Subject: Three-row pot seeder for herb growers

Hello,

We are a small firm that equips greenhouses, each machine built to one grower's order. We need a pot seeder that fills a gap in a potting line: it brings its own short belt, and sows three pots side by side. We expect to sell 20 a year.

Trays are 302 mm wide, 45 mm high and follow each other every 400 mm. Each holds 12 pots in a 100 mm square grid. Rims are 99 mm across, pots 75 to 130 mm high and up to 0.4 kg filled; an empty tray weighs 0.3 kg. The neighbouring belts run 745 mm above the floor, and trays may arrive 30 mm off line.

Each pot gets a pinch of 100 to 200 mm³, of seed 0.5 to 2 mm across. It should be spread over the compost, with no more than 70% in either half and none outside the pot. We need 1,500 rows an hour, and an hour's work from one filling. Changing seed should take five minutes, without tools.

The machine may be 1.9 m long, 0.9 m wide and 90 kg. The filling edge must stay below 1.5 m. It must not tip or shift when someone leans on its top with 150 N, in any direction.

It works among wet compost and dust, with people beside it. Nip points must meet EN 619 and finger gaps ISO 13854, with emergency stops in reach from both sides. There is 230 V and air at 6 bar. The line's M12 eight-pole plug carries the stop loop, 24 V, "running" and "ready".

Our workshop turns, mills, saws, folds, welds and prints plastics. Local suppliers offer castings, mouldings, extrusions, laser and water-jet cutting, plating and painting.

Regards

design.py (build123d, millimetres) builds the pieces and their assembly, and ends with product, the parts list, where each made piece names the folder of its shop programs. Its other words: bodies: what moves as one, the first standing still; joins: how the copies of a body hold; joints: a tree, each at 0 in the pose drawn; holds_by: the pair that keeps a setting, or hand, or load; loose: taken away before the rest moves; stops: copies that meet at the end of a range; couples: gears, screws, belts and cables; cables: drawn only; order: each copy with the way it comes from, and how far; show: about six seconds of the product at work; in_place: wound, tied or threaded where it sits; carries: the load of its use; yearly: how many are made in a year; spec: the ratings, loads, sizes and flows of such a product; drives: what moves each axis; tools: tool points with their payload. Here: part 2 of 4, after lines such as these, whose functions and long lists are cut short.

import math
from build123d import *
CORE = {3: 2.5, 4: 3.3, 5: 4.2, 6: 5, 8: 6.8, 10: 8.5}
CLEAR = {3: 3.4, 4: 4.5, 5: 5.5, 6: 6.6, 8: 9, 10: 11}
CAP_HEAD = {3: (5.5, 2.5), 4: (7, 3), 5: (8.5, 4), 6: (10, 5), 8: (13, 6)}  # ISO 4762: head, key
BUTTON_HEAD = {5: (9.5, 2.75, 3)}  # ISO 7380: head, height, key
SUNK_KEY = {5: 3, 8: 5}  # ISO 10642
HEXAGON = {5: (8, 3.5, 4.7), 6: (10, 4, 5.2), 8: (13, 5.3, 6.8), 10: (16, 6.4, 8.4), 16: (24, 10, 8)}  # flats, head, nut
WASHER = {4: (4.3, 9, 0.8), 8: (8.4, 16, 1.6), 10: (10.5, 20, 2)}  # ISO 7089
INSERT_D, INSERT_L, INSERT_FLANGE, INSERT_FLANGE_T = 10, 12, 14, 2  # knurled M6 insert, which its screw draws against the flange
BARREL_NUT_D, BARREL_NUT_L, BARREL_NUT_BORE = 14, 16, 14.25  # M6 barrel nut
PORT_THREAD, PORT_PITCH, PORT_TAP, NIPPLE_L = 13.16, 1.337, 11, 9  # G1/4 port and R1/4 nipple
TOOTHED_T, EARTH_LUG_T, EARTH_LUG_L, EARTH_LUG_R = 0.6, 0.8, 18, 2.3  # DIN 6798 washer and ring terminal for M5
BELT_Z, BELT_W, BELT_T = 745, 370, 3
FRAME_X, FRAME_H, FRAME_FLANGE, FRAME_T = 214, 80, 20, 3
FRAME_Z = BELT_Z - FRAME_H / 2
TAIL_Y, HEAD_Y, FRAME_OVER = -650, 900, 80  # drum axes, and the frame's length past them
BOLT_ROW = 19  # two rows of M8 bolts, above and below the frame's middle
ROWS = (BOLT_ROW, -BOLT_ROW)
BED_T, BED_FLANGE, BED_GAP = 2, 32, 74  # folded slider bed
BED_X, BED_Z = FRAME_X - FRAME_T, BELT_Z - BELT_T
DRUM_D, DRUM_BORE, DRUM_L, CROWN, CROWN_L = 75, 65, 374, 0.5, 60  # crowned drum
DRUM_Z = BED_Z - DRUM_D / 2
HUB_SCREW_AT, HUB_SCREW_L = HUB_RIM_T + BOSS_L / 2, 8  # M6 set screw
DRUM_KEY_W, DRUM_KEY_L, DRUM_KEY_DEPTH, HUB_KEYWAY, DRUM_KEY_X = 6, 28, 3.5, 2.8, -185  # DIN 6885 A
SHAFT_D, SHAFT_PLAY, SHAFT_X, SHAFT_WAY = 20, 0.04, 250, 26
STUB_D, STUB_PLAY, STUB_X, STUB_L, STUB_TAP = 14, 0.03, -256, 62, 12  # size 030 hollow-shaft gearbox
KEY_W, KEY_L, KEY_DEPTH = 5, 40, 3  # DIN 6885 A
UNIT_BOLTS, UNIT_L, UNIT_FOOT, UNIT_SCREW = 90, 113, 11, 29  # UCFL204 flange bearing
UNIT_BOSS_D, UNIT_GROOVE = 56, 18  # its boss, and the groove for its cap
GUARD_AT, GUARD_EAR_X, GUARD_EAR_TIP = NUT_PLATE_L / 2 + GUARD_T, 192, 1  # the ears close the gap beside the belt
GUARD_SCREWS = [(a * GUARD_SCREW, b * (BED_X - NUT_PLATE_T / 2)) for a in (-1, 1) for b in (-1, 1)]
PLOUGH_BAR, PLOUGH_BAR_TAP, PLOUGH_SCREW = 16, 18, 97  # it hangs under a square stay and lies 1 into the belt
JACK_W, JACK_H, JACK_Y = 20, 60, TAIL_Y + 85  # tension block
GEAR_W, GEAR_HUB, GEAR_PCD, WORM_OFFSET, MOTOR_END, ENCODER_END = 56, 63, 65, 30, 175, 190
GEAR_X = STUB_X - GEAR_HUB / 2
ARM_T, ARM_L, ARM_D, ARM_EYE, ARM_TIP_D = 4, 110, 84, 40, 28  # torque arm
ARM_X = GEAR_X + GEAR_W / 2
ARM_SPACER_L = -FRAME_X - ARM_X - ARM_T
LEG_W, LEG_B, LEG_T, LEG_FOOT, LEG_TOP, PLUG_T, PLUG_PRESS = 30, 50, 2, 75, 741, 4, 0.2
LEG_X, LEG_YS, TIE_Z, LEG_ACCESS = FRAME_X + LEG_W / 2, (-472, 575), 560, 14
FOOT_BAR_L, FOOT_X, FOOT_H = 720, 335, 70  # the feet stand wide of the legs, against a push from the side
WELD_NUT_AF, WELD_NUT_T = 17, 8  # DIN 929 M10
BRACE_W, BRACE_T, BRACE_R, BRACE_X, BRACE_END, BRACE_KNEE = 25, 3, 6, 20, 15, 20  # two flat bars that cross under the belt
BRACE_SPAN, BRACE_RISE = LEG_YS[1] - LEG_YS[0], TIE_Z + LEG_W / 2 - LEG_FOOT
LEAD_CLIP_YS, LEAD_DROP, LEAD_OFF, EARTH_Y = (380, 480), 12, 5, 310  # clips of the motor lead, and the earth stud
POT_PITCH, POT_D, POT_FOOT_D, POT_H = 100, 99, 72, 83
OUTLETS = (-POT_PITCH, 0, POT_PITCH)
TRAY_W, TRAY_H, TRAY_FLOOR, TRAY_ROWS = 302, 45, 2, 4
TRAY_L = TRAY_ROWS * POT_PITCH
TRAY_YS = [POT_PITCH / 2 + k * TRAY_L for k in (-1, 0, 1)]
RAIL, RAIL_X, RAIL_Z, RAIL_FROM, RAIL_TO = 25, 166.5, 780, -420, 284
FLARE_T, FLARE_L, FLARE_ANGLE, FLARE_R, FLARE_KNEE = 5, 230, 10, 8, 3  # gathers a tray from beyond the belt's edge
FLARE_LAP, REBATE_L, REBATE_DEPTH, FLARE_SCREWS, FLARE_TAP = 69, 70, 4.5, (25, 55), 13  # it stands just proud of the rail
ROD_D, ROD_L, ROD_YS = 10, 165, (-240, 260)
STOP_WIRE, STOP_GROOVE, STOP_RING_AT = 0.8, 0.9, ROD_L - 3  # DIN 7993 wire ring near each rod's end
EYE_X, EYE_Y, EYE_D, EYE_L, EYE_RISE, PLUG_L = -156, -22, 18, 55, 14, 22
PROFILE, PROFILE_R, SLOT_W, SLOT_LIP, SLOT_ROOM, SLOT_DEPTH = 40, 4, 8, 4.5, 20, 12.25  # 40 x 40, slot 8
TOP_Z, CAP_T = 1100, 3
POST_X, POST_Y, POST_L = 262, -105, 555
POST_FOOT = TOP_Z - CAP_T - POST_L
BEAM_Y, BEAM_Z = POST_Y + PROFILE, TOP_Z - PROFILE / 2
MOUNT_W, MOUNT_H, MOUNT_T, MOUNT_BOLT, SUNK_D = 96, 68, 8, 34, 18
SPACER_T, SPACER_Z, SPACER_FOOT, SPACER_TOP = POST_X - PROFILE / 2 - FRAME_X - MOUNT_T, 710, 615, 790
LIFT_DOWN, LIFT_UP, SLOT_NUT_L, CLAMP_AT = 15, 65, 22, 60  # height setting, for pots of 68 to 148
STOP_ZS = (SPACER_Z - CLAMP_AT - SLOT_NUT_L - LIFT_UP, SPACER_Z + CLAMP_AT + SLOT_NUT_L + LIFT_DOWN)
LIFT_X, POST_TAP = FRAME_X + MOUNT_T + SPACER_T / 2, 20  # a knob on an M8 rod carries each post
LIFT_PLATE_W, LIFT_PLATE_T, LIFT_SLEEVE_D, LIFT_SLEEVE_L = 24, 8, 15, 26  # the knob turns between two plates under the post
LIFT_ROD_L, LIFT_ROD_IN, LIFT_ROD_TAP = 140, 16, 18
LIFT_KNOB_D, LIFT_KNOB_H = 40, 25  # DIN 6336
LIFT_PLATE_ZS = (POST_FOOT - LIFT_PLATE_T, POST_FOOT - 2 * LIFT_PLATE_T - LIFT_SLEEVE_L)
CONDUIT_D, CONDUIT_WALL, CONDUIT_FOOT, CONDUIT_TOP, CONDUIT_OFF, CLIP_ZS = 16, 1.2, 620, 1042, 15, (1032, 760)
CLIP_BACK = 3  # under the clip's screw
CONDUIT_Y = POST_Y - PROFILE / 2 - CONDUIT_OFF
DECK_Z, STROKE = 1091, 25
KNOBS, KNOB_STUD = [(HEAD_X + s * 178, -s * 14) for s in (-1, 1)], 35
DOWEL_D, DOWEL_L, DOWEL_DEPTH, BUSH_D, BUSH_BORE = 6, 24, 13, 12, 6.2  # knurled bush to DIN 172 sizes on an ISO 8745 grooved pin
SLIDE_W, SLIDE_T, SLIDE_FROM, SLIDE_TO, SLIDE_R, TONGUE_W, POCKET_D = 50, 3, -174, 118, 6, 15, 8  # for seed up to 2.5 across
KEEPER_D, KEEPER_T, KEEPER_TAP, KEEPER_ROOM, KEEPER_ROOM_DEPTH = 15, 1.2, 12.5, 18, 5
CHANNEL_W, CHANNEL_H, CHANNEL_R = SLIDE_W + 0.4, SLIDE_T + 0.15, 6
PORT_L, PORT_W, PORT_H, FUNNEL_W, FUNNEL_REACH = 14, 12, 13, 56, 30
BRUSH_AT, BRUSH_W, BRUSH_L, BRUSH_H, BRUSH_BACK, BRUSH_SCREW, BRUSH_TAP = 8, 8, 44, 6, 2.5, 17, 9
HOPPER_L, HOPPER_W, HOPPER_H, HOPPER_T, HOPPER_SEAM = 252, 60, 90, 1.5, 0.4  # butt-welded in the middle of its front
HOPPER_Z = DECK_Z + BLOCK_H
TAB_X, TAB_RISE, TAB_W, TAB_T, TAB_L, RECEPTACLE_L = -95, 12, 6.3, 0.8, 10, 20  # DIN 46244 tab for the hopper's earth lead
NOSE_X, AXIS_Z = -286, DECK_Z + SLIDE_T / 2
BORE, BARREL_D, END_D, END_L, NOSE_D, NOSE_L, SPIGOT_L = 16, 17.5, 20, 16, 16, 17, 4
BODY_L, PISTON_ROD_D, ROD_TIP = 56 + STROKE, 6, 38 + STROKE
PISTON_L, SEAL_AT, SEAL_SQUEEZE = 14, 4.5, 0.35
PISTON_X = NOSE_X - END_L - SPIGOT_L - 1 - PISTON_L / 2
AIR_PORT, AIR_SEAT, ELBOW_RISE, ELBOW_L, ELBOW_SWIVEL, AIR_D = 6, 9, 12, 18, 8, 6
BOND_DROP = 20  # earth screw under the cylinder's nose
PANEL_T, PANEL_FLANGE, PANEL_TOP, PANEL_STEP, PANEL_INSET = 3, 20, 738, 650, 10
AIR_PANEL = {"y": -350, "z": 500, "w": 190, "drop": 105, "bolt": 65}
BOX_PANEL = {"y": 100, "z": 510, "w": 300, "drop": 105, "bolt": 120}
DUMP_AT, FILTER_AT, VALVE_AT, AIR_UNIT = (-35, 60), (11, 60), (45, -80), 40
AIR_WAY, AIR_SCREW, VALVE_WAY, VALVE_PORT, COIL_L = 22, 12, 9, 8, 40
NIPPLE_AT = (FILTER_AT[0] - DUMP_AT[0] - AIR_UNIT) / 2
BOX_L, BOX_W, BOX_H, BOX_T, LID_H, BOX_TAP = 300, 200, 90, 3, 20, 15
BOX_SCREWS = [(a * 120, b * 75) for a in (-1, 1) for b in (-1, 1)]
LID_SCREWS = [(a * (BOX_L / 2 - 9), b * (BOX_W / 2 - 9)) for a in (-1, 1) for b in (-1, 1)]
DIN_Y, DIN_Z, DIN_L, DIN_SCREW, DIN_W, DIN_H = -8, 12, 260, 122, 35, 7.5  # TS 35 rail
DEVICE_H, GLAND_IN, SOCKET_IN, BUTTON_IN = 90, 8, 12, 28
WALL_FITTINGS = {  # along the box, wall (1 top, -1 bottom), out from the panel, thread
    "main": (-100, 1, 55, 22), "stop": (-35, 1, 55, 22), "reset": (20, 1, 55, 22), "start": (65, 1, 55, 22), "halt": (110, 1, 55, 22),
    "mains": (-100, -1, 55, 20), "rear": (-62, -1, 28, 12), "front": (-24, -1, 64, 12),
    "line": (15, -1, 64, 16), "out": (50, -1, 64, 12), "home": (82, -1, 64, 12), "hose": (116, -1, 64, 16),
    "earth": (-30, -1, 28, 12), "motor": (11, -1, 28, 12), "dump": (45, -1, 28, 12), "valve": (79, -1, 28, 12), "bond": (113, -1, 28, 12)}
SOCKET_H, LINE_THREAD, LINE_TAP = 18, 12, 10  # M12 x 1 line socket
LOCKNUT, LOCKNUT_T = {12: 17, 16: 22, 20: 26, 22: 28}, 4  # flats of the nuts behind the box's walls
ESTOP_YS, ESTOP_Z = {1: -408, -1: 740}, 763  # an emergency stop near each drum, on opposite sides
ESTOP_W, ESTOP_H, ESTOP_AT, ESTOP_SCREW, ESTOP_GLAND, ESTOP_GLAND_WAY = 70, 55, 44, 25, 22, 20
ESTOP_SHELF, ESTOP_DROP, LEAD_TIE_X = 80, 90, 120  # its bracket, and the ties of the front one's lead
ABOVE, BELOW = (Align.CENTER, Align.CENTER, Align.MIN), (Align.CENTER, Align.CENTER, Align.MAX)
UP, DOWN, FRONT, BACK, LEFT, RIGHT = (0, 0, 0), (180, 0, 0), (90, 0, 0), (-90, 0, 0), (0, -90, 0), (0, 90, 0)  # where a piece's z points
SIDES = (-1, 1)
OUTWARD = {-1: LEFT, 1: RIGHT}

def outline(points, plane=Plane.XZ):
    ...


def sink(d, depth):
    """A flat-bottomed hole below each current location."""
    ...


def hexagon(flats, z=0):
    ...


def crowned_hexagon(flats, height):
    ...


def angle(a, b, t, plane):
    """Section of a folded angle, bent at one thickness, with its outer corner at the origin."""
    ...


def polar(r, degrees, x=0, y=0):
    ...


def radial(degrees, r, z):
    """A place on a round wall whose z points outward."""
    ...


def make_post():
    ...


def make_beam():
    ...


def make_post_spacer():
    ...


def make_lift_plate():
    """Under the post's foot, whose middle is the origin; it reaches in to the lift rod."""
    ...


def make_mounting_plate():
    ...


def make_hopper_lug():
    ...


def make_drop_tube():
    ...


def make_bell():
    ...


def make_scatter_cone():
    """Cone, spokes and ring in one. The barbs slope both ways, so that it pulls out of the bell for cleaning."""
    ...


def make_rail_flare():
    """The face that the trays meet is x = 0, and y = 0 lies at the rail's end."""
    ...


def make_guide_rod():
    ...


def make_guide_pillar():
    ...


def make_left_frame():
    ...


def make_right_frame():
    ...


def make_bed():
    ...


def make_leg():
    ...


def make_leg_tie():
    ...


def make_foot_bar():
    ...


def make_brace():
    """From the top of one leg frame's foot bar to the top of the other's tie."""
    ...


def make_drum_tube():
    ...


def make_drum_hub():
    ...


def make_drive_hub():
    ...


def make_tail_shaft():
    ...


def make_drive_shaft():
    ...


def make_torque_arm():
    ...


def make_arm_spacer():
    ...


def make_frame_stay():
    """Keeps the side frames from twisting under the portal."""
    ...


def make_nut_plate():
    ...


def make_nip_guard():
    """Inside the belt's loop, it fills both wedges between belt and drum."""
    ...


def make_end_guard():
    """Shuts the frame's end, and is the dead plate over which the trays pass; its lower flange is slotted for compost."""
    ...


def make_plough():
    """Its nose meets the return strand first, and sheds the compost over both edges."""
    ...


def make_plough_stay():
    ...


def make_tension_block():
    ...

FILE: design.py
def make_stop_bracket():
    """The shelf's top is z = 0; the leg below it lies against the side frame at x = 0."""
    with BuildPart() as part:
        extrude(angle(ESTOP_SHELF, ESTOP_DROP, PANEL_T, Plane((0, 0, 0), x_dir=(1, 0, 0), z_dir=(0, 1, 0))), ESTOP_W / 2, both=True)
        with Locations((ESTOP_AT, 0)):
            sink(ESTOP_GLAND_WAY, PANEL_T)
            with GridLocations(0, 2 * ESTOP_SCREW, 1, 2):
                sink(CLEAR[4], PANEL_T)
        with Locations(*[Location((0, 0, FRAME_Z + row - ESTOP_Z), LEFT) for row in ROWS]):
            sink(CLEAR[8], PANEL_T)
    return part.part


# ---------------------------------------------------------------- bought: fasteners
def shank(d, length):
    c = min(0.12 * d, 0.6)
    return outline([(0, 0), (0, -length), (d / 2 - c, -length), (d / 2, c - length), (d / 2, 0)])


def make_ring(bore, outside, height):
    with BuildPart() as part:
        with BuildSketch():
            Circle(outside / 2)
            Circle(bore / 2, mode=Mode.SUBTRACT)
        extrude(amount=height)
    return part.part


def make_cap_screw(d, length):
    head, key = CAP_HEAD[d]
    with BuildPart() as part:
        Cylinder(head / 2, d, align=ABOVE)
        chamfer(part.edges().sort_by(Axis.Z)[-1], 0.08 * d)
        revolve(shank(d, length), Axis.Z)
        extrude(hexagon(key, d), -0.55 * d, mode=Mode.SUBTRACT)
    return part.part


def make_button_screw(d, length):
    head, height, key = BUTTON_HEAD[d]
    with BuildPart() as part:
        revolve(outline([(0, 0), (head / 2, 0), (head / 2, 0.15 * height), (0.45 * head, 0.4 * height), (0.62 * key, height), (0, height)]), Axis.Z)
        revolve(shank(d, length), Axis.Z)
        extrude(hexagon(key, height), -0.6 * height, mode=Mode.SUBTRACT)
    return part.part


def make_sunk_screw(d, length):
    with BuildPart() as part:
        Cone(d / 2, 1.12 * d, 0.62 * d, align=BELOW)
        revolve(shank(d, length), Axis.Z)
        extrude(hexagon(SUNK_KEY[d]), -0.45 * d, mode=Mode.SUBTRACT)
    return part.part


def make_set_screw(d, length):
    with BuildPart() as part:
        revolve(shank(d, length), Axis.Z)
        extrude(hexagon(d / 2), -0.39 * length, mode=Mode.SUBTRACT)
    return part.part


def make_bolt(d, length):
    with BuildPart() as part:
        add(crowned_hexagon(*HEXAGON[d][:2]))
        revolve(shank(d, length), Axis.Z)
    return part.part


def make_nut(d, flats=None, height=None):
    with BuildPart() as part:
        add(crowned_hexagon(flats or HEXAGON[d][0], height or HEXAGON[d][2]))
        Hole(d / 2)
    return part.part


def make_pin(d, length):
    with BuildPart() as part:
        Cylinder(d / 2, length, align=ABOVE)
        chamfer(part.edges().filter_by(GeomType.CIRCLE), d / 10)
    return part.part


def make_nyloc(d):
    flats, _, height = HEXAGON[d]
    with BuildPart() as part:
        add(crowned_hexagon(flats, height))
        with Locations((0, 0, height)):
            Cone(0.47 * flats, 0.4 * flats, 0.3 * d, align=ABOVE)
        Hole(d / 2)
    return part.part


def make_toothed_washer():
    with BuildPart() as part:
        with BuildSketch():
            Circle(5)
            Circle(5.3 / 2, mode=Mode.SUBTRACT)
            with PolarLocations(5, 10):
                Rectangle(2.4, 0.8, mode=Mode.SUBTRACT)
        extrude(amount=TOOTHED_T)
    return part.part


def make_grooved_pin():
    with BuildPart() as part:
        add(make_pin(DOWEL_D, DOWEL_L))
        with PolarLocations(DOWEL_D / 2, 3):
            Box(0.7, 0.7, DOWEL_L / 2, rotation=(0, 0, 45), align=ABOVE, mode=Mode.SUBTRACT)
    return part.part


def make_lift_rod():
    with BuildPart() as part:
        revolve(shank(8, LIFT_ROD_L), Axis.Z)
    return part.part


def make_insert():
    with BuildPart() as part:
        Cylinder(INSERT_FLANGE / 2, INSERT_FLANGE_T, align=ABOVE)
        revolve(shank(INSERT_D, INSERT_L), Axis.Z)
        with PolarLocations(INSERT_D / 2, 16):
            Box(0.6, 0.6, INSERT_L, rotation=(0, 0, 45), align=BELOW, mode=Mode.SUBTRACT)
        Hole(6 / 2)
    return part.part


def make_barrel_nut():
    """Its thread runs along y; a screwdriver in the slot underneath lines it up."""
    with BuildPart() as part:
        Cylinder(BARREL_NUT_D / 2, BARREL_NUT_L)
        chamfer(part.edges().filter_by(GeomType.CIRCLE), 0.5)
        with Locations(Location((0, 0, 0), FRONT)):
            Hole(6 / 2)
        with Locations((0, 0, -BARREL_NUT_L / 2)):
            Box(1.2, BARREL_NUT_D, 1.5, align=ABOVE, mode=Mode.SUBTRACT)
    return part.part


def make_slot_nut(d, holes=(0,)):
    """For slot 8; it bears under the lips at z = 0."""
    half = [(3.9, 3), (3.9, 0), (7, 0), (7, -3), (5.5, -6)]
    with BuildPart() as part:
        extrude(outline(half + [(-y, z) for y, z in reversed(half)], Plane.YZ), max(holes) + SLOT_NUT_L / 2, both=True)
        with Locations(*[(x, 0) for x in holes]):
            Hole(d / 2)
    return part.part


def make_wire_ring():
    with BuildPart() as part:
        with BuildSketch(Plane.XZ):
            with Locations((ROD_D / 2, STOP_GROOVE / 2)):
                Circle(STOP_WIRE / 2)
        revolve(axis=Axis.Z, revolution_arc=330)
    return part.part


def make_key(width, length):
    with BuildPart() as part:
        with BuildSketch():
            SlotOverall(length, width)
        extrude(amount=width)
    return part.part


# ---------------------------------------------------------------- bought: fittings of the portal
def make_end_cap():
    with BuildPart() as part:
        with BuildSketch():
            RectangleRounded(PROFILE, PROFILE, PROFILE_R)
        extrude(amount=CAP_T)
        chamfer(part.edges().group_by(Axis.Z)[-1], 0.6)
        revolve(shank(CORE[8] - 0.8, 10), Axis.Z)
        with Locations(*[(0, 0, -z) for z in (1, 4, 7)]):
            Cylinder((CORE[8] + PLUG_PRESS) / 2, 2, align=BELOW)
    return part.part


def make_knob():
    """DIN 6336, 25 across, with an M6 x 35 stud."""
    with BuildPart() as part:
        revolve(outline([(0, 0), (6, 0), (6, 6), (12.5, 10), (12.5, 14), (10, 16), (0, 16)]), Axis.Z)
        with PolarLocations(14, 7):
            Cylinder(3.5, 16, align=ABOVE, mode=Mode.SUBTRACT)
        revolve(shank(6, KNOB_STUD), Axis.Z)
    return part.part


def make_lift_knob():
    """Tapped M8 right through; it bears at z = 0."""
    r = LIFT_KNOB_D / 2
    with BuildPart() as part:
        revolve(outline([(4, 0), (9, 0), (9, 10), (r, 15), (r, LIFT_KNOB_H - 3), (r - 4, LIFT_KNOB_H), (4, LIFT_KNOB_H)]), Axis.Z)
        with PolarLocations(r + 2.5, 7):
            Cylinder(5.5, LIFT_KNOB_H, align=ABOVE, mode=Mode.SUBTRACT)
    return part.part


def make_dowel_bush():
    bore, r = BUSH_BORE / 2, BUSH_D / 2
    with BuildPart() as part:
        revolve(outline([(bore, -6), (bore + 1, -7), (r, -7), (r, 0), (r + 1.5, 0), (r + 1.5, 3), (bore + 1, 3), (bore, 2)]), Axis.Z)
        with PolarLocations(r, 18):
            Box(0.6, 0.6, 7, rotation=(0, 0, 45), align=BELOW, mode=Mode.SUBTRACT)
    return part.part


def make_brush():
    """Its back lies at z = 0; the tufts in its middle reach down to the slide."""
    with BuildPart() as part:
        with BuildSketch():
            SlotOverall(BRUSH_L - 0.2, BRUSH_W - 0.2, rotation=90)
        extrude(amount=-BRUSH_H)
        Box(BRUSH_W - 0.2, PORT_L, BRUSH_H + CHANNEL_H - SLIDE_T, align=BELOW)
        with Locations((0, 0, -2)), GridLocations(0, 2, 1, 8):
            Box(BRUSH_W, 0.3, BRUSH_H, align=BELOW, mode=Mode.SUBTRACT)
        with Locations(Location((0, BRUSH_SCREW, -BRUSH_H), DOWN)):
            sink(CLEAR[3], BRUSH_H)
            sink(6, BRUSH_H - BRUSH_BACK)
    return part.part


def make_conduit_clip():
    with BuildPart() as part:
        with BuildSketch(Plane.XZ):
            Rectangle(22, CONDUIT_OFF, align=(Align.CENTER, Align.MIN))
            with Locations((0, CONDUIT_OFF)):
                Circle(CONDUIT_D / 2 + 3)
                Circle(CONDUIT_D / 2, mode=Mode.SUBTRACT)
                Rectangle(CONDUIT_D - 1.5, CONDUIT_D, align=(Align.CENTER, Align.MIN), mode=Mode.SUBTRACT)
        extrude(amount=9, both=True)
        with Locations((0, 0, CONDUIT_OFF)):
            sink(CLEAR[5], CONDUIT_OFF)
            sink(10.5, CONDUIT_OFF - CLIP_BACK)
    return part.part


def make_cable_tie():
    """Round two air tubes that run along z and lie side by side in x."""
    with BuildPart() as part:
        with BuildSketch():
            SlotCenterToCenter(AIR_D, AIR_D + 2.6)
            with Locations((-AIR_D - 3, 0)):
                Rectangle(5, 5)
            SlotCenterToCenter(AIR_D, AIR_D + 0.6, mode=Mode.SUBTRACT)
        extrude(amount=2.3, both=True)
    return part.part


def make_hex_key():
    with BuildPart() as part:
        with BuildLine(Plane.XY.offset(2)):
            FilletPolyline((0, -72), (0, 0), (-27, 0), radius=5)
        with BuildSketch(Plane((0, -72, 2), x_dir=(1, 0, 0), z_dir=(0, 1, 0))):
            RegularPolygon(2, 6, major_radius=False)
        sweep()
    return part.part


# ---------------------------------------------------------------- bought: cylinder
def end_cover(way):
    """What the cylinder's two covers share: the outer shoulder is x = 0, and the threaded stub points along way."""
    steps = [(NOSE_L, 0), (NOSE_L, NOSE_D / 2), (0, NOSE_D / 2), (0, END_D / 2), (-END_L, END_D / 2), (-END_L, BORE / 2),
             (-END_L - SPIGOT_L, BORE / 2), (-END_L - SPIGOT_L, 4), (-2, 4), (-2, 0)]
    with BuildPart() as part:
        revolve(outline([(way * x, r) for x, r in steps], Plane.XY), Axis.X)
        with Locations((-way * AIR_PORT, 0, AIR_SEAT)):
            Box(2 * AIR_PORT, END_D, 2, align=ABOVE, mode=Mode.SUBTRACT)
            sink(5, 4.5)
            sink(3, AIR_SEAT)
    return part.part


def make_cylinder():
    with BuildPart() as part:
        add(end_cover(1))
        with Locations(Location((NOSE_L, 0, 0), RIGHT)):
            sink(8, NOSE_L + END_L)
            sink(11, 4)
        rear = end_cover(-1)
        with Locations((-BODY_L, 0, 0)):
            add(rear)
        with BuildSketch(Plane.YZ.offset(-END_L)):
            Circle(BARREL_D / 2)
            Circle(BORE / 2, mode=Mode.SUBTRACT)
        extrude(amount=2 * END_L - BODY_L)
        with Locations(*[(-BODY_L - NOSE_L / 2, s * 8, 0) for s in SIDES]):
            Box(NOSE_L, 4, NOSE_D, mode=Mode.SUBTRACT)
        with Locations(Location((-BODY_L - 9, NOSE_D / 2, 0), BACK)):
            sink(6, NOSE_D)
    return part.part


def make_piston_rod():
    """Rod and piston along z, from the piston's middle; grooves for two seals and the magnet."""
    with BuildPart() as part:
        Cylinder(BORE / 2 - 0.05, PISTON_L)
        for z, half in ((-SEAL_AT, 1.4), (0, 1), (SEAL_AT, 1.4)):
            revolve(outline([(6, z - half), (BORE, z - half), (BORE, z + half), (6, z + half)]), Axis.Z, mode=Mode.SUBTRACT)
        Cylinder(PISTON_ROD_D / 2, NOSE_X + ROD_TIP - PISTON_X, align=ABOVE)
    return part.part


def make_throttle():
    """Banjo elbow with an M5 stud; its socket for the 6 mm tube points to -x."""
    with BuildPart() as part:
        extrude(hexagon(8), 4)
        Cylinder(4, 22, align=ABOVE)
        Cylinder(5 / 2, 3.5, align=BELOW)
        with Locations((0, 0, ELBOW_RISE)):
            Cylinder(5.2, 12)
            Cylinder(4.8, ELBOW_L, align=ABOVE, rotation=LEFT)
        with Locations(Location((-ELBOW_L, 0, ELBOW_RISE), LEFT)):
            sink(AIR_D, 12)
            sink(3, ELBOW_L + 2)
        with Locations((0, 0, ELBOW_RISE)):
            sink(2, ELBOW_RISE + 4)
        with Locations((0, 0, 22)):
            Box(1, 8, 1.5, align=BELOW, mode=Mode.SUBTRACT)
    return part.part


def make_reed_switch():
    """Switch on its spring band, along z; the switch lies on the +y side."""
    with BuildPart() as part:
        Cylinder(BARREL_D / 2 + 0.5, 5)
        with Locations((0, BARREL_D / 2 + 2.5, 0)):
            Box(6, 6, 16)
        Hole(BARREL_D / 2)
        with Locations((0, -BARREL_D / 2, 0)):
            Box(BARREL_D - 1.2, BARREL_D, 5, mode=Mode.SUBTRACT)
    return part.part


def make_clevis():
    with BuildPart() as part:
        with Locations((-5.5, 0, 0)):
            Box(25, 12, 12)
        chamfer(part.edges().filter_by(Axis.Z).group_by(Axis.X)[-1], 3)
        Cylinder(5, 24, align=ABOVE, rotation=LEFT)
        Box(24, 12, 6, mode=Mode.SUBTRACT)
        Hole(3)
        with Locations(Location((-24, 0, 0), LEFT)):
            sink(6, 12)
    return part.part


def make_clevis_pin():
    """Folding spring pin: its clip snaps over the clevis's neck."""
    with BuildPart() as part:
        revolve(shank(5.96, 13), Axis.Z)
        extrude(outline([(4, 0), (4, 0.6), (-19.4, 0.6), (-19.4, -0.8), (-18.8, -0.8), (-18.8, 0)]), 3, both=True)
        with BuildSketch(Plane.YZ.offset(-18.8)):
            with Locations((0, -6)):
                Circle(5.6)
                Circle(5, mode=Mode.SUBTRACT)
                Rectangle(9, 6, align=(Align.CENTER, Align.MAX), mode=Mode.SUBTRACT)
        extrude(amount=-4.5)
    return part.part


# ---------------------------------------------------------------- bought: conveyor
def make_photocell():
    """Along z from its lens, with its M12 plug."""
    with BuildPart() as part:
        revolve(outline([(0, 0.5), (7, 0.5), (7, 0), (EYE_D / 2, 0), (EYE_D / 2, EYE_L), (6, EYE_L), (6, EYE_L + 3), (8, EYE_L + 3),
                         (8, EYE_L + PLUG_L - 3), (6.5, EYE_L + PLUG_L), (0, EYE_L + PLUG_L)]), Axis.Z)
    return part.part


def make_belt():
    with BuildPart() as part:
        with BuildSketch(Plane.YZ):
            SlotCenterToCenter(HEAD_Y - TAIL_Y, DRUM_D + 2 * BELT_T)
            SlotCenterToCenter(HEAD_Y - TAIL_Y, DRUM_D, mode=Mode.SUBTRACT)
        extrude(amount=BELT_W / 2, both=True)
    return part.part


def make_bearing_housing():
    ear, boss = (UNIT_L - UNIT_BOLTS) / 2, UNIT_BOSS_D / 2
    lean = math.degrees(math.asin((30 - ear) / (UNIT_BOLTS / 2)))
    with BuildPart() as part:
        with BuildSketch():
            with BuildLine():
                arcs = [ThreePointArc(*[polar(r, mid + a * half, 0, y) for a in (-1, 0, 1)])
                        for r, mid, half, y in ((30, 0, lean, 0), (ear, 90, 90 - lean, UNIT_BOLTS / 2), (30, 180, lean, 0), (ear, 270, 90 - lean, -UNIT_BOLTS / 2))]
                for a, b in zip(arcs, arcs[1:] + arcs[:1]):
                    Line(a @ 1, b @ 0)
            make_face()
        extrude(amount=UNIT_FOOT)
        Cylinder(boss, 25.5, align=ABOVE)
        fillet(part.edges().sort_by(Axis.Z)[-1], 3)
        revolve(outline([(boss - 0.8, UNIT_GROOVE), (boss, UNIT_GROOVE), (boss, UNIT_GROOVE + 2), (boss - 0.8, UNIT_GROOVE + 2)]), Axis.Z, mode=Mode.SUBTRACT)
        Hole(14.55)
        with Locations(*[(0, s * UNIT_BOLTS / 2) for s in SIDES]):
            Hole(6)
    return part.part


def make_bearing_cap():
    """Covers the turning set screw; its bead snaps into the housing's groove."""
    r, z, eye = UNIT_BOSS_D / 2, UNIT_GROOVE, SHAFT_D / 2 + 1
    with BuildPart() as part:
        revolve(outline([(r, z), (r + 1.2, z), (r + 1.2, 27), (21, 35.5), (eye, 35.5), (eye, 34.3), (20.5, 34.3), (r, 26.5), (r, z + 2), (r - 0.5, z + 2)]), Axis.Z)
    return part.part


def make_bearing_ring():
    with BuildPart() as part:
        with Locations((0, 0, 2.3)):
            Cylinder(14.5, 31, align=ABOVE)
        Hole(SHAFT_D / 2)
        with Locations(radial(0, 14.5, UNIT_SCREW)):
            sink(6, 8)
    return part.part


def make_gear_motor():
    """Worm gearbox about z, with its motor and the encoder's cap toward +x."""
    with BuildPart() as part:
        with BuildSketch():
            with Locations((0, 8.5)):
                RectangleRounded(80, 97, 12)
        extrude(amount=GEAR_W / 2 - 3, both=True)
        Cylinder(37.5, GEAR_W)
        can = Plane((0, WORM_OFFSET, 0), x_dir=(1, 0, 0), z_dir=(0, 0, 1))
        revolve(outline([(38, 0), (38, 22), (48, 22), (48, 40), (62, 40), (62, 31.5), (MOTOR_END - 22, 31.5), (MOTOR_END - 22, 33), (MOTOR_END - 4, 33),
                         (MOTOR_END, 29), (MOTOR_END, 20), (ENCODER_END, 20), (ENCODER_END, 0)], can), Axis((0, WORM_OFFSET, 0), (1, 0, 0)))
        Hole(12.55)
        with Locations((0, 0, GEAR_W / 2)), PolarLocations(GEAR_PCD / 2, 4, 45):
            sink(6, 11)
    return part.part


def make_gear_output():
    with BuildPart() as part:
        with BuildSketch():
            Circle(12.5)
            Circle(STUB_D / 2, mode=Mode.SUBTRACT)
            Rectangle(STUB_D / 2 + 2.3, KEY_W, align=(Align.MAX, Align.CENTER), mode=Mode.SUBTRACT)
        extrude(amount=GEAR_HUB / 2, both=True)
        with Locations((0, 0, GEAR_HUB / 2)):
            Cone(STUB_D / 2 - 0.2, STUB_D / 2 + 0.8, 1, align=BELOW, mode=Mode.SUBTRACT)
    return part.part


def make_leg_plug():
    w, b, length = LEG_W - 2 * LEG_T, LEG_B - 2 * LEG_T, 8
    with BuildPart() as part:
        with BuildSketch():
            RectangleRounded(LEG_W, LEG_B, 2 * LEG_T)
        extrude(amount=PLUG_T)
        with BuildSketch():
            RectangleRounded(w - 2, b - 2, LEG_T)
        extrude(amount=-length)
        with BuildSketch(*[Plane.XY.offset(-z) for z in range(1, length - 2, 4)]):
            RectangleRounded(w + PLUG_PRESS, b + PLUG_PRESS, LEG_T + PLUG_PRESS / 2)
        extrude(amount=-2)
    return part.part


def make_foot():
    with BuildPart() as part:
        revolve(outline([(0, 0), (25, 0), (25, 5), (10, 15), (5, 15), (5, FOOT_H), (0, FOOT_H)]), Axis.Z)
        extrude(hexagon(14, 15), 6)
        with BuildSketch():
            SlotOverall(110, 40, rotation=90)
        extrude(amount=4)
        with Locations(*[(0, s * 40, 4) for s in SIDES]):
            sink(CLEAR[8], 4)  # for M8 floor anchors, clear of the foot bar
    return part.part


def make_lead_clip():
    """P-clip for the motor lead, which runs along y, LEAD_DROP below the screw."""
    with BuildPart() as part:
        with BuildSketch(Plane.XZ):
            with Locations((6, 0)):
                Rectangle(LEAD_DROP + 6, 2, align=(Align.MAX, Align.MIN))
            with Locations((-LEAD_DROP, LEAD_OFF)):
                Circle(LEAD_OFF - 0.2)
                Circle(3.3, mode=Mode.SUBTRACT)
        extrude(amount=6, both=True)
        Hole(CLEAR[5] / 2)
    return part.part


def make_earth_lug():
    with BuildPart() as part:
        with BuildSketch():
            Circle(5)
            Rectangle(12, 4, align=(Align.MAX, Align.CENTER))
        extrude(amount=EARTH_LUG_T)
        with Locations(Location((-EARTH_LUG_L, 0, EARTH_LUG_R), RIGHT)):
            Cylinder(EARTH_LUG_R - 0.1, 8, align=ABOVE)
        Hole(CLEAR[5] / 2)
    return part.part


def make_earth_tab():
    """Its foot lies on z = 0, and its blade stands up."""
    with BuildPart() as part:
        extrude(angle(TAB_L, TAB_L + 2, TAB_T, Plane.XZ), TAB_W / 2, both=True)
    return part.part


def make_receptacle():
    """Pushed onto the blade, which ends 8 above its mouth; its rolled lips grip it."""
    with BuildPart() as part:
        Box(3.4, TAB_W + 2, TAB_L, align=ABOVE)
        Cylinder(2.2, RECEPTACLE_L, align=ABOVE)
        Box(TAB_T - 0.04, TAB_W + 0.2, TAB_L - 1, align=ABOVE, mode=Mode.SUBTRACT)
        with Locations((0, 0, RECEPTACLE_L)):
            sink(3, RECEPTACLE_L - TAB_L - 2)
    return part.part


def make_lead_tie():
    """Round the leg tie, which runs along x, and a lead of 5 on its rear face."""
    with BuildPart() as part:
        with BuildSketch(Plane.YZ):
            with Locations((3, 0)):
                RectangleRounded(LEG_W + 8, LEG_W + 2, 2 * LEG_T + 1)
                RectangleRounded(LEG_W + 6, LEG_W, 2 * LEG_T, mode=Mode.SUBTRACT)
            with Locations((0, LEG_W / 2)):
                Rectangle(5, 5, align=(Align.CENTER, Align.MIN))
        extrude(amount=2.3, both=True)
    return part.part


def make_tray():
    with BuildPart() as part:
        with BuildSketch():
            RectangleRounded(TRAY_W, TRAY_L - 1, 10)
        extrude(amount=TRAY_H)
        with BuildSketch(Plane.XY.offset(TRAY_FLOOR)):
            RectangleRounded(TRAY_W - 6, TRAY_L - 7, 7)
        extrude(amount=TRAY_H, mode=Mode.SUBTRACT)
        with BuildSketch():
            with GridLocations(POT_PITCH, POT_PITCH, len(OUTLETS), TRAY_ROWS):
                Circle(POT_FOOT_D / 2 + 4.5)
                Circle(POT_FOOT_D / 2 + 3, mode=Mode.SUBTRACT)
        extrude(amount=20)
    return part.part


def make_pot():
    r, foot = POT_D / 2, POT_FOOT_D / 2
    with BuildPart() as part:
        revolve(outline([(0, 0), (foot, 0), (r - 2.5, POT_H - 10), (r - 2, POT_H - 2), (r, POT_H - 2), (r, POT_H), (r - 3, POT_H), (r - 3.5, POT_H - 10), (foot - 1, 1), (0, 1)]), Axis.Z)
    return part.part


def make_soil():
    r = POT_D / 2 - 3.7
    with BuildPart() as part:
        revolve(outline([(0, 1), (POT_FOOT_D / 2 - 1.2, 1), (r, POT_H - 10), (r, POT_H - 4), (r - 12, POT_H - 2), (0, POT_H - 1)]), Axis.Z)
    return part.part


# ---------------------------------------------------------------- bought: air set and electrics; each stands on its panel at z = 0, with y up
def air_unit(side):
    """Size 40 body with its way along x, and a G1/4 port on that side."""
    with BuildPart() as part:
        Box(AIR_UNIT, AIR_UNIT, AIR_UNIT + 4, align=ABOVE)
        chamfer(part.edges().filter_by(Axis.Y).group_by(Axis.Z)[-1], 4)
        with Locations(Location((AIR_UNIT / 2, 0, AIR_WAY), RIGHT)):
            sink(8, AIR_UNIT)
        with Locations(Location((side * AIR_UNIT / 2, 0, AIR_WAY), OUTWARD[side])):
            sink(PORT_THREAD, PORT_TAP)
        with Locations(*[Location((s * AIR_SCREW, 0, 0), DOWN) for s in SIDES]):
            sink(4, 10)
    return part.part


def make_dump_valve():
    with BuildPart() as part:
        add(air_unit(1))
        with Locations(Location((0, AIR_UNIT / 2, AIR_WAY), BACK)):
            Cylinder(15, 12, align=ABOVE)
            Box(36, 8, 24, align=ABOVE)
        with Locations(Location((0, -AIR_UNIT / 2, AIR_WAY), FRONT)):
            Box(22, 28, COIL_L, align=ABOVE)
        with Locations(Location((-AIR_UNIT / 2, 0, AIR_WAY), LEFT)):
            Cylinder(8.5, 8, align=ABOVE)
            Cylinder(6, 28, align=ABOVE)
            Hole(3.6, 28)
    return part.part


def make_nipple():
    with BuildPart() as part:
        extrude(hexagon(14), NIPPLE_AT - 1, both=True)
        Cylinder(PORT_THREAD / 2, 2 * (NIPPLE_AT + NIPPLE_L))
        Hole(4)
    return part.part


def make_filter_regulator():
    with BuildPart() as part:
        add(air_unit(-1))
        with Locations(Location((0, AIR_UNIT / 2, AIR_WAY), BACK)):
            Cone(15, 13, 38, align=ABOVE)
        with Locations(Location((0, -AIR_UNIT / 2, AIR_WAY), FRONT)):
            Cone(17, 14, 58, align=ABOVE)
            Cylinder(4, 68, align=ABOVE)
        with Locations((0, 0, AIR_UNIT + 4)):
            Cylinder(15, 14, align=ABOVE)
        with Locations(Location((AIR_UNIT / 2, 0, AIR_WAY), RIGHT)):
            Cylinder(7.5, 20, align=ABOVE)
            Hole(2, 16)
        with Locations(Location((VALVE_AT[0] - FILTER_AT[0], 0, AIR_WAY), FRONT)):
            Cylinder(5.5, 22, align=ABOVE)
            Cylinder(AIR_D / 2, 22, align=ABOVE, mode=Mode.SUBTRACT)
    return part.part


def make_valve():
    """Supply and two silencers on top, the two working ports below, the coil toward -x; G1/8 ports."""
    with BuildPart() as part:
        Box(56, 27, 2 * VALVE_WAY, align=ABOVE)
        with Locations((-28 - COIL_L / 2, 0, 0)):
            Box(COIL_L, 30, 22, align=ABOVE)
            with Locations((0, -26, 0)):
                Box(22, 22, 20, align=ABOVE)
        with Locations(*[Location((s * 17, 13.5, VALVE_WAY), BACK) for s in SIDES]):
            Cone(6, 4, 16, align=ABOVE)
        with Locations(Location((0, 13.5, VALVE_WAY), BACK), *[Location((s * VALVE_PORT, -13.5, VALVE_WAY), FRONT) for s in SIDES]):
            Cylinder(6, 16.5, align=ABOVE)
            Cylinder(AIR_D / 2, 16.5, align=ABOVE, mode=Mode.SUBTRACT)
        with Locations(*[Location((s * AIR_SCREW, 0, 0), DOWN) for s in SIDES]):
            sink(4, 10)
    return part.part


def on_wall(name):
    x, wall, z, _ = WALL_FITTINGS[name]
    return Location((x, wall * BOX_W / 2, z), BACK if wall > 0 else FRONT)


def box_shell(height):
    with BuildPart() as part:
        with BuildSketch():
            RectangleRounded(BOX_L, BOX_W, 8)
        extrude(amount=height)
        with BuildSketch(Plane.XY.offset(BOX_T)):
            Rectangle(BOX_L - 2 * BOX_T, BOX_W - 2 * BOX_T)
            with GridLocations(BOX_L, BOX_W, 2, 2):
                RectangleRounded(32, 32, 7, mode=Mode.SUBTRACT)
        extrude(amount=height, mode=Mode.SUBTRACT)
    return part.part


def make_control_box():
    with BuildPart() as part:
        add(box_shell(BOX_H))
        with Locations(*BOX_SCREWS):
            Cylinder(7, BOX_TAP + BOX_T, align=ABOVE)
            Cylinder(5 / 2, BOX_TAP, align=ABOVE, mode=Mode.SUBTRACT)
        with Locations(*[(s * DIN_SCREW, DIN_Y, DIN_Z) for s in SIDES]):
            Cylinder(7, DIN_Z, align=BELOW)
            sink(4, DIN_Z - 1.5)
        with Locations(*[(x, y, BOX_H) for x, y in LID_SCREWS]):
            sink(4, 14)
        for name, (*_, thread) in WALL_FITTINGS.items():
            with Locations(on_wall(name)):
                sink(thread + 0.3, BOX_T)
    return part.part


def make_box_lid():
    with BuildPart() as part:
        add(box_shell(LID_H))
        with Locations(*LID_SCREWS):
            Hole(CLEAR[4] / 2)
    return part.part


def make_din_rail():
    half = [(13.5, 0), (13.5, DIN_H - 1), (DIN_W / 2, DIN_H - 1), (DIN_W / 2, DIN_H), (12.5, DIN_H), (12.5, 1)]
    with BuildPart() as part:
        extrude(outline(half + [(-y, z) for y, z in reversed(half)], Plane.YZ), DIN_L / 2, both=True)
        with Locations(*[(s * DIN_SCREW, 0) for s in SIDES]):
            Hole(CLEAR[4] / 2)
    return part.part


def make_rail_device(width, height):
    """DIN 43880 housing: its foot clips behind the rail's edges, its terminals face up and down."""
    edge = DIN_W / 2
    half = [(edge, 0), (edge, -1), (edge - 0.6, -1), (edge + 0.5, -4), (DEVICE_H / 2, -4), (DEVICE_H / 2, 36), (22.5, 36), (22.5, height)]
    with BuildPart() as part:
        extrude(outline(half + [(-y, z) for y, z in reversed(half)], Plane.YZ), width / 2, both=True)
        with Locations((0, 0, 36)), GridLocations(8, DEVICE_H - 16, width // 8, 2):
            sink(4, 3)
    return part.part


def make_gland(d, flats, dome, height, bore):
    with BuildPart() as part:
        revolve(outline([(0, -8), (d / 2, -8), (d / 2, 0), (0.4 * flats, 3.5), (0.4 * flats, 5.5), (dome / 2, 5.5), (dome / 2, height - 6), (0.4 * flats, height), (0, height)]), Axis.Z)
        extrude(hexagon(flats), 3.5)
        Hole(bore / 2)
    return part.part


def make_socket(d, mouth):
    """Panel connector, keyed by a rib in its mouth."""
    with BuildPart() as part:
        Cylinder(d / 2, SOCKET_IN, align=BELOW)
        extrude(hexagon(d + 4), 4)
        Cylinder(d / 2 - 1, SOCKET_H, align=ABOVE)
        with Locations((0, 0, SOCKET_H)):
            sink(mouth, LINE_TAP)
        with Locations((mouth / 2, 0, SOCKET_H - LINE_TAP)):
            Box(2, 1.5, 2, align=(Align.MAX, Align.CENTER, Align.MIN))
    return part.part


def make_bridging_plug():
    with BuildPart() as part:
        revolve(outline([(0, 0), (7.5, 0), (7.5, 12), (6, 14), (5, 30), (0, 30)]), Axis.Z)
        revolve(shank(LINE_THREAD, LINE_TAP - 2.5), Axis.Z)
    return part.part


def make_push_button(head, height):
    """22 mm operator with its contact block."""
    with BuildPart() as part:
        revolve(outline([(0, -BUTTON_IN), (10, -BUTTON_IN), (10, -10), (11, -10), (11, 0), (15, 0), (15, 5), (9, 6), (9, height - 8), (head / 2, height - 8),
                         (head / 2, height - 3), (head / 2 - 5, height), (0, height)]), Axis.Z)
    return part.part


def make_main_switch():
    with BuildPart() as part:
        add(make_push_button(28, 15))
        with Locations((0, 0, 15)):
            Box(32, 7, 12, align=ABOVE)
    return part.part


def make_stop_box():
    """Stands on z = 0 with its gland underneath; the hole in its top takes the button with its contact block."""
    with BuildPart() as part:
        with BuildSketch():
            RectangleRounded(ESTOP_W, ESTOP_W, 8)
        extrude(amount=ESTOP_H)
        fillet(part.edges().group_by(Axis.Z)[-1], 3)
        Cylinder(8.4, ESTOP_GLAND, align=BELOW)
        with Locations(Location((0, 0, -ESTOP_GLAND), DOWN)):
            sink(6.6, ESTOP_GLAND)
        with Locations((0, 0, ESTOP_H)):
            sink(22, BUTTON_IN)
        with Locations(*[Location((0, s * ESTOP_SCREW, 0), DOWN) for s in SIDES]):
            sink(4, 10)
    return part.part


# ---------------------------------------------------------------- places
def upright(x, y, z, side):
    """A place whose z points to that side of the machine and whose x points up."""
    return Location(Plane((x, y, z), x_dir=(0, 0, 1), z_dir=(side, 0, 0)))


def on_panel(size):
    return Location(Plane((-FRAME_X - PANEL_T, size["y"], size["z"]), x_dir=(0, -1, 0), z_dir=(-1, 0, 0)))


def outside(side, y, row, grip):
    """On the side frame, grip away from its web."""
    return Location((side * (FRAME_X + grip), y, FRAME_Z + row), OUTWARD[side])


def inside(side, y, row):
    """Inside the side frame; the upper row also passes through the bed's flange."""
    return Location((side * (BED_X - BED_T * (row > 0)), y, FRAME_Z + row), OUTWARD[-side])


def behind_wall(name):
    return BOX * on_wall(name) * Location((0, 0, -BOX_T), DOWN)


def on_rail(x):
    return BOX * Location((x, DIN_Y, DIN_Z + DIN_H))


AIR, BOX = on_panel(AIR_PANEL), on_panel(BOX_PANEL)
LEGS = [(s, y) for y in LEG_YS for s in SIDES]
LEG_BOLTS = [(s, y, row) for s, y in LEGS for row in ROWS]
MOUNT_BOLTS = [(s, POST_Y + a * MOUNT_BOLT, row) for s in SIDES for a in SIDES for row in ROWS]
PANEL_BOLTS = [(-1, p["y"] + a * p["bolt"], row) for p in (AIR_PANEL, BOX_PANEL) for a in SIDES for row in ROWS]
ESTOP_BOLTS = [(s, ESTOP_YS[s], row) for s in SIDES for row in ROWS]
MOUNT_NUTS = [b for b in MOUNT_BOLTS if b[2] > 0]  # the lower bolts go into the stays

LEG_NUTS = [b for b in LEG_BOLTS if b[1:] != (LEG_YS[0], -BOLT_ROW)]  # two bolts go into the plough's stay
LEG_FRAMES = [Location((0, y, 0), (0, 0, turn)) for y, turn in zip(LEG_YS, (0, 180))]
BRACE_ENDS = [frame * Pos(x, 0, z) for frame in LEG_FRAMES for x, z in ((BRACE_X, LEG_FOOT), (-BRACE_X, LEG_FOOT + BRACE_RISE))]
PLOUGH = Location((0, LEG_YS[0], FRAME_Z - BOLT_ROW))
GUARDS = [Location(Plane((0, y + way * GUARD_AT, DRUM_Z), x_dir=(0, 0, 1), z_dir=(0, way, 0))) for y, way in ((HEAD_Y, -1), (TAIL_Y, 1), (HEAD_Y, 1), (TAIL_Y, -1))]
ESTOP_BRACKETS = [Location((s * FRAME_X, ESTOP_YS[s], ESTOP_Z), (0, 0, 90 - 90 * s)) for s in SIDES]
ESTOPS = [bracket * Pos(ESTOP_AT, 0) for bracket in ESTOP_BRACKETS]
FLARES = [Location((s * RAIL_X, RAIL_FROM, RAIL_Z), (0, 90 - 90 * s, 0)) * Pos(REBATE_DEPTH - FLARE_T - RAIL / 2, 0) for s in SIDES]
RODS = [(s, y) for s in SIDES for y in ROD_YS]
DRUM_ENDS = [(s, y) for y in (HEAD_Y, TAIL_Y) for s in SIDES]
HUBS = [Location((s * DRUM_L / 2, y, DRUM_Z), OUTWARD[s]) * Rot(0, 0, 180 * (y == TAIL_Y)) for s, y in DRUM_ENDS]  # each set screw faces its end of the frame
UNITS = [upright(s * FRAME_X, y, DRUM_Z, s) for s, y in DRUM_ENDS]
GEAR = Location((GEAR_X, HEAD_Y, DRUM_Z), RIGHT)
POST_INNER, POST_FRONT, BEAM_FRONT = POST_X - PROFILE / 2, POST_Y - PROFILE / 2, BEAM_Y - PROFILE / 2
POTS = [Location((x, y + (k - (TRAY_ROWS - 1) / 2) * POT_PITCH, BELT_Z + TRAY_FLOOR)) for y in TRAY_YS for k in range(TRAY_ROWS) for x in OUTLETS]
ELBOWS = [Location((NOSE_X - AIR_PORT, 0, AXIS_Z + AIR_SEAT), (0, 0, ELBOW_SWIVEL)), Location((NOSE_X - BODY_L + AIR_PORT, 0, AXIS_Z + AIR_SEAT))]
SWITCH_XS = (PISTON_X - STROKE, PISTON_X)
BOND = Location((NOSE_X, 0, AXIS_Z - BOND_DROP), LEFT)
FRAME_EARTH, HOPPER_TAB = outside(-1, EARTH_Y, -BOLT_ROW, 0), Location((TAB_X, HOPPER_W / 2, HOPPER_Z + TAB_RISE), BACK)
HOPPER_EARTH = HOPPER_TAB * Pos(TAB_T / 2, 0, 4)
BOND_IN, BOND_OUT = BOND * Rot(0, 0, -90), BOND * Pos(0, 0, EARTH_LUG_T)
TUBE_RUN = [  # the pair of air tubes: middle, heading, and the way in which they lie side by side
    Plane((-412, -8, 1112), z_dir=(-1, -0.45, -0.05), x_dir=(0, -0.1, 0.9)),
    Plane((-425, -32, 1111), z_dir=(0.2, -1, 0), x_dir=(0, 0, 1)),
    Plane((-380, -67, 1110), z_dir=(1, -0.6, 0), x_dir=(0.6, 1, 1)),
    Plane((-335, -98, 1097), z_dir=(1, -0.7, -0.4), x_dir=(0.6, 0.4, 0.8)),
    Plane((-278, -135, 1075), z_dir=(1, -0.5, -0.8), x_dir=(0.8, 0, 1)),
    Plane((-POST_X, CONDUIT_Y, CONDUIT_TOP), z_dir=(0, 0, -1), x_dir=(1, 0, 0)),
    Plane((-POST_X, CONDUIT_Y, CONDUIT_FOOT), z_dir=(0, 0, -1), x_dir=(1, 0, 0))]

if __name__ == "__main__":
    leg, leg_tie, foot_bar, brace, leg_cap, foot, lead_tie = make_leg(), make_leg_tie(), make_foot_bar(), make_brace(), make_leg_plug(), make_foot(), make_lead_tie()
    drum_tube, drum_hub, nip_guard, end_guard, flare = make_drum_tube(), make_drum_hub(), make_nip_guard(), make_end_guard(), make_rail_flare()
    stay, nut_plate, bearing_cap, earth_lug, toothed_washer = make_frame_stay(), make_nut_plate(), make_bearing_cap(), make_earth_lug(), make_toothed_washer()
    housing, bearing_ring, tension_block, lead_clip = make_bearing_housing(), make_bearing_ring(), make_tension_block(), make_lead_clip()
    post, spacer, mounting_plate, end_cap, conduit_clip, tie = make_post(), make_post_spacer(), make_mounting_plate(), make_end_cap(), make_conduit_clip(), make_cable_tie()
    pillar, rod, wire_ring, tray, pot, soil = make_guide_pillar(), make_guide_rod(), make_wire_ring(), make_tray(), make_pot(), make_soil()
    lug, knob, bush, brush, dowel, insert = make_hopper_lug(), make_knob(), make_dowel_bush(), make_brush(), make_grooved_pin(), make_insert()
    tube, bell, cone, barrel_nut, keeper = make_drop_tube(), make_bell(), make_scatter_cone(), make_barrel_nut(), make_ring(5.3, KEEPER_D, KEEPER_T)
    lift_plate, lift_rod, lift_knob, lift_sleeve = make_lift_plate(), make_lift_rod(), make_lift_knob(), make_ring(8.4, LIFT_SLEEVE_D, LIFT_SLEEVE_L)
    stop_bracket, stop_box, mushroom, push_button = make_stop_bracket(), make_stop_box(), make_push_button(40, 30), make_push_button(22, 15)
    throttle, reed_switch, piston_seal, bumper = make_throttle(), make_reed_switch(), make_ring(12, BORE + 2 * SEAL_SQUEEZE, 2), make_ring(8, 15, 1)
    cap_3x10, cap_4x10, cap_4x12, cap_4x30, cap_5x12, cap_5x16 = (make_cap_screw(*size) for size in ((3, 10), (4, 10), (4, 12), (4, 30), (5, 12), (5, 16)))
    cap_5x25, cap_6x12, cap_6x40, cap_6x50, cap_8x20, cap_8x40, cap_8x60 = (make_cap_screw(*size) for size in ((5, 25), (6, 12), (6, 40), (6, 50), (8, 20), (8, 40), (8, 60)))
    bolt_8x16, bolt_8x20, bolt_8x25, bolt_8x30, bolt_8x50, bolt_10x30 = (make_bolt(*size) for size in ((8, 16), (8, 20), (8, 25), (8, 30), (8, 50), (10, 30)))
    button_5x12, sunk_5x16, sunk_5x20, sunk_8x20 = make_button_screw(5, 12), make_sunk_screw(5, 16), make_sunk_screw(5, 20), make_sunk_screw(8, 20)
    set_6x6, set_6x8, set_8x8 = make_set_screw(6, 6), make_set_screw(6, HUB_SCREW_L), make_set_screw(8, 8)
    nut_5, nyloc_6, nut_8, nyloc_8, nut_10, nut_18 = make_nut(5), make_nyloc(6), make_nut(8), make_nyloc(8), make_nut(10), make_nut(EYE_D, 24, 4)
    weld_nut, locknut = make_nut(10, WELD_NUT_AF, WELD_NUT_T), {d: make_nut(d, flats, LOCKNUT_T) for d, flats in LOCKNUT.items()}
    washer_4, washer_8, washer_10 = (make_ring(*WASHER[d]) for d in (4, 8, 10))
    slot_nut_5, slot_nut_8, clamp_strip, gland = make_slot_nut(5), make_slot_nut(8), make_slot_nut(8, (-CLAMP_AT, CLAMP_AT)), make_gland(12, 15, 16.8, 22, 6.6)

    assembly = Compound(children=[
        Location((0, 0, BED_Z)) * make_bed(),  # Bed-1
        outside(-1, 0, 0, 0) * make_left_frame(),  # Left frame-1
        outside(1, 0, 0, 0) * make_right_frame(),  # Right frame-1
        *[Location((s * LEG_X, y, LEG_FOOT), (0, 0, 90 - 90 * s)) * leg for s, y in LEGS],  # Leg
        *[frame * Pos(0, 0, TIE_Z) * leg_tie for frame in LEG_FRAMES],  # Leg tie
        *[frame * Pos(0, 0, LEG_FOOT - LEG_W / 2) * foot_bar for frame in LEG_FRAMES],  # Foot bar
        *[Location((s * LEG_X, y, LEG_TOP)) * leg_cap for s, y in LEGS],  # Leg cap
        *[Location((s * FOOT_BAR_L / 2, y, LEG_FOOT - LEG_W / 2), OUTWARD[s]) * leg_cap for s, y in LEGS],  # Leg cap
        *[Location((s * FOOT_X, y, 0)) * foot for s, y in LEGS],  # Foot
        *[Location((s * FOOT_X, y, LEG_FOOT - LEG_W), DOWN) * weld_nut for s, y in LEGS],  # Weld nut
        *[Location((s * FOOT_X, y, LEG_FOOT - LEG_W - WELD_NUT_T), DOWN) * nut_10 for s, y in LEGS],  # Foot locknut
        *[frame * Pos(BRACE_X, 0, LEG_FOOT + BRACE_T / 2) * brace for frame in LEG_FRAMES],  # Brace
        *[end * Location((0, 0, -LEG_T), DOWN) * cap_8x20 for end in BRACE_ENDS],  # Brace bolt
        *[end * Pos(0, 0, BRACE_T) * nyloc_8 for end in BRACE_ENDS],  # Brace nut
        *[outside(*b, LEG_T) * cap_8x20 for b in LEG_BOLTS],  # Leg bolt
        *[inside(*b) * nut_8 for b in MOUNT_NUTS + LEG_NUTS + PANEL_BOLTS + ESTOP_BOLTS],  # Frame nut
        *[Location((0, POST_Y + s * MOUNT_BOLT, FRAME_Z - BOLT_ROW), RIGHT) * stay for s in SIDES],  # Frame stay
        PLOUGH * make_plough_stay(),  # Plough stay-1
        PLOUGH * Pos(0, 0, -PLOUGH_BAR / 2) * make_plough(),  # Plough-1
        *[PLOUGH * Pos(s * PLOUGH_SCREW, 0, PLOUGH_BAR / 2) * cap_5x25 for s in SIDES],  # Plough screw

        *[Location((0, y, DRUM_Z), RIGHT) * drum_tube for y in (HEAD_Y, TAIL_Y)],  # Drum tube
        HUBS[0] * make_drive_hub(),  # Drive hub-1
        *[hub * drum_hub for hub in HUBS[1:]],  # Drum hub
        Location((0, HEAD_Y, DRUM_Z), LEFT) * make_drive_shaft(),  # Drive shaft-1
        Location((0, TAIL_Y, DRUM_Z), LEFT) * make_tail_shaft(),  # Tail shaft-1
        Location((DRUM_KEY_X, HEAD_Y, DRUM_Z + SHAFT_D / 2 - DRUM_KEY_DEPTH)) * make_key(DRUM_KEY_W, DRUM_KEY_L),  # Drum key-1
        *[hub * radial(90, (SHAFT_D - SHAFT_PLAY) / 2 + HUB_SCREW_L, HUB_SCREW_AT) * set_6x8 for hub in HUBS],  # Hub screw
        *[unit * housing for unit in UNITS],  # Bearing housing
        *[unit * bearing_ring for unit in UNITS],  # Bearing ring
        *[unit * radial(0, (SHAFT_D - SHAFT_PLAY) / 2 + 6, UNIT_SCREW) * set_6x6 for unit in UNITS],  # Bearing set screw
        *[unit * bearing_cap for unit in UNITS],  # Bearing cap
        *[unit * Location((0, s * UNIT_BOLTS / 2, UNIT_FOOT + WASHER[10][2])) * bolt_10x30 for unit in UNITS for s in SIDES],  # Bearing bolt
        *[unit * Location((0, s * UNIT_BOLTS / 2, UNIT_FOOT)) * washer_10 for unit in UNITS for s in SIDES],  # Bearing washer
        *[unit * Location((0, 0, -FRAME_T), DOWN) * nut_plate for unit in UNITS],  # Nut plate
        *[place * nip_guard for place in GUARDS[:2]],  # Nip guard
        *[place * end_guard for place in GUARDS[2:]],  # End guard
        *[place * Location(screw) * cap_4x10 for place in GUARDS for screw in GUARD_SCREWS],  # Guard screw
        *[upright(s * FRAME_X, JACK_Y, FRAME_Z, s) * tension_block for s in SIDES],  # Tension block
        *[inside(s, JACK_Y, row) * bolt_8x16 for s in SIDES for row in ROWS],  # Tension block bolt
        *[Location((s * (FRAME_X + JACK_W / 2), TAIL_Y + UNIT_L / 2 + 50, DRUM_Z), BACK) * bolt_8x50 for s in SIDES],  # Jack screw
        *[Location((s * (FRAME_X + JACK_W / 2), JACK_Y - JACK_W / 2, DRUM_Z), FRONT) * nut_8 for s in SIDES],  # Jack locknut
        GEAR * make_gear_motor(),  # Gear motor-1
        GEAR * make_gear_output(),  # Gear output-1
        Location((STUB_X - STUB_L / 2, HEAD_Y, DRUM_Z + STUB_D / 2 - KEY_DEPTH)) * make_key(KEY_W, KEY_L),  # Shaft key-1
        Location((STUB_X - GEAR_HUB, HEAD_Y, DRUM_Z), LEFT) * make_ring(5.3, 20, 1.5),  # Shaft washer-1
        Location((STUB_X - GEAR_HUB - 1.5, HEAD_Y, DRUM_Z), LEFT) * toothed_washer,  # Toothed washer-1
        Location((STUB_X - GEAR_HUB - 1.5 - TOOTHED_T, HEAD_Y, DRUM_Z), LEFT) * cap_5x12,  # Shaft screw-1
        Location((ARM_X, HEAD_Y, DRUM_Z), RIGHT) * make_torque_arm(),  # Torque arm-1
        *[GEAR * Location((*polar(GEAR_PCD / 2, a), GEAR_W / 2 + ARM_T)) * cap_6x12 for a in range(45, 360, 90)],  # Gear screw
        outside(-1, HEAD_Y - ARM_L, -BOLT_ROW, 0) * make_arm_spacer(),  # Arm spacer-1
        outside(-1, HEAD_Y - ARM_L, -BOLT_ROW, ARM_SPACER_L + ARM_T) * bolt_8x16,  # Arm bolt-1
        inside(-1, HEAD_Y - ARM_L, -BOLT_ROW) * bolt_8x16,  # Arm bolt-2
        Location((0, (HEAD_Y + TAIL_Y) / 2, DRUM_Z)) * make_belt(),  # Belt-1
        *[outside(-1, y, -BOLT_ROW, 0) * lead_clip for y in LEAD_CLIP_YS],  # Lead clip
        *[place * earth_lug for place in (FRAME_EARTH, BOND_IN, BOND_OUT)],  # Earth lug
        *[outside(-1, y, -BOLT_ROW, 2) * cap_5x12 for y in LEAD_CLIP_YS],  # Screw M5
        FRAME_EARTH * Pos(0, 0, EARTH_LUG_T) * cap_5x12,  # Screw M5-3
        *[inside(-1, y, -BOLT_ROW) * nut_5 for y in LEAD_CLIP_YS],  # Nut M5
        inside(-1, EARTH_Y, -BOLT_ROW) * toothed_washer,  # Toothed washer-2
        inside(-1, EARTH_Y, -BOLT_ROW) * Pos(0, 0, TOOTHED_T) * nut_5,  # Nut M5-3
        BOND * Pos(0, 0, 2 * EARTH_LUG_T) * toothed_washer,  # Toothed washer-3
        BOND * Pos(0, 0, 2 * EARTH_LUG_T + TOOTHED_T) * make_cap_screw(5, 8),  # Earth screw-1

        *[upright(s * FRAME_X, POST_Y, FRAME_Z, s) * mounting_plate for s in SIDES],  # Mounting plate
        *[outside(*b, MOUNT_T) * bolt_8x25 for b in MOUNT_BOLTS],  # Mount bolt
        *[upright(s * (FRAME_X + MOUNT_T), POST_Y, SPACER_Z, s) * spacer for s in SIDES],  # Post spacer
        *[Location((s * FRAME_X, POST_Y, FRAME_Z + row), OUTWARD[-s]) * sunk_8x20 for s in SIDES for row in ROWS],  # Spacer screw
        *[upright(s * (FRAME_X + MOUNT_T), POST_Y, SPACER_Z + a * CLAMP_AT, -s) * bolt_8x30 for s in SIDES for a in SIDES],  # Clamp bolt
        *[upright(s * (POST_INNER + SLOT_LIP), POST_Y, SPACER_Z, -s) * clamp_strip for s in SIDES],  # Clamp strip
        *[upright(s * (POST_INNER + SLOT_LIP), POST_Y, z, -s) * slot_nut_8 for s in SIDES for z in STOP_ZS],  # Stop nut
        *[upright(s * (POST_INNER + SLOT_DEPTH - 8), POST_Y, z, -s) * set_8x8 for s in SIDES for z in STOP_ZS],  # Stop screw
        *[Location((s * LIFT_X, POST_Y, SPACER_FOOT + LIFT_ROD_IN)) * lift_rod for s in SIDES],  # Lift rod
        *[Location((s * LIFT_X, POST_Y, SPACER_FOOT), (180, 0, 30)) * nut_8 for s in SIDES],  # Lift locknut
        *[Location((s * POST_X, POST_Y, z), (0, 0, 90 - 90 * s)) * lift_plate for z in LIFT_PLATE_ZS for s in SIDES],  # Lift plate
        *[Location((s * POST_X, POST_Y, LIFT_PLATE_ZS[0]), DOWN) * lift_sleeve for s in SIDES],  # Lift sleeve
        *[Location((s * POST_X, POST_Y, LIFT_PLATE_ZS[1]), DOWN) * cap_8x60 for s in SIDES],  # Post screw
        *[Location((s * LIFT_X, POST_Y, LIFT_PLATE_ZS[0]), DOWN) * lift_knob for s in SIDES],  # Lift knob

        *[Location((s * POST_X, POST_Y, POST_FOOT)) * post for s in SIDES],  # Post
        Location((0, BEAM_Y, BEAM_Z)) * make_beam(),  # Beam-1
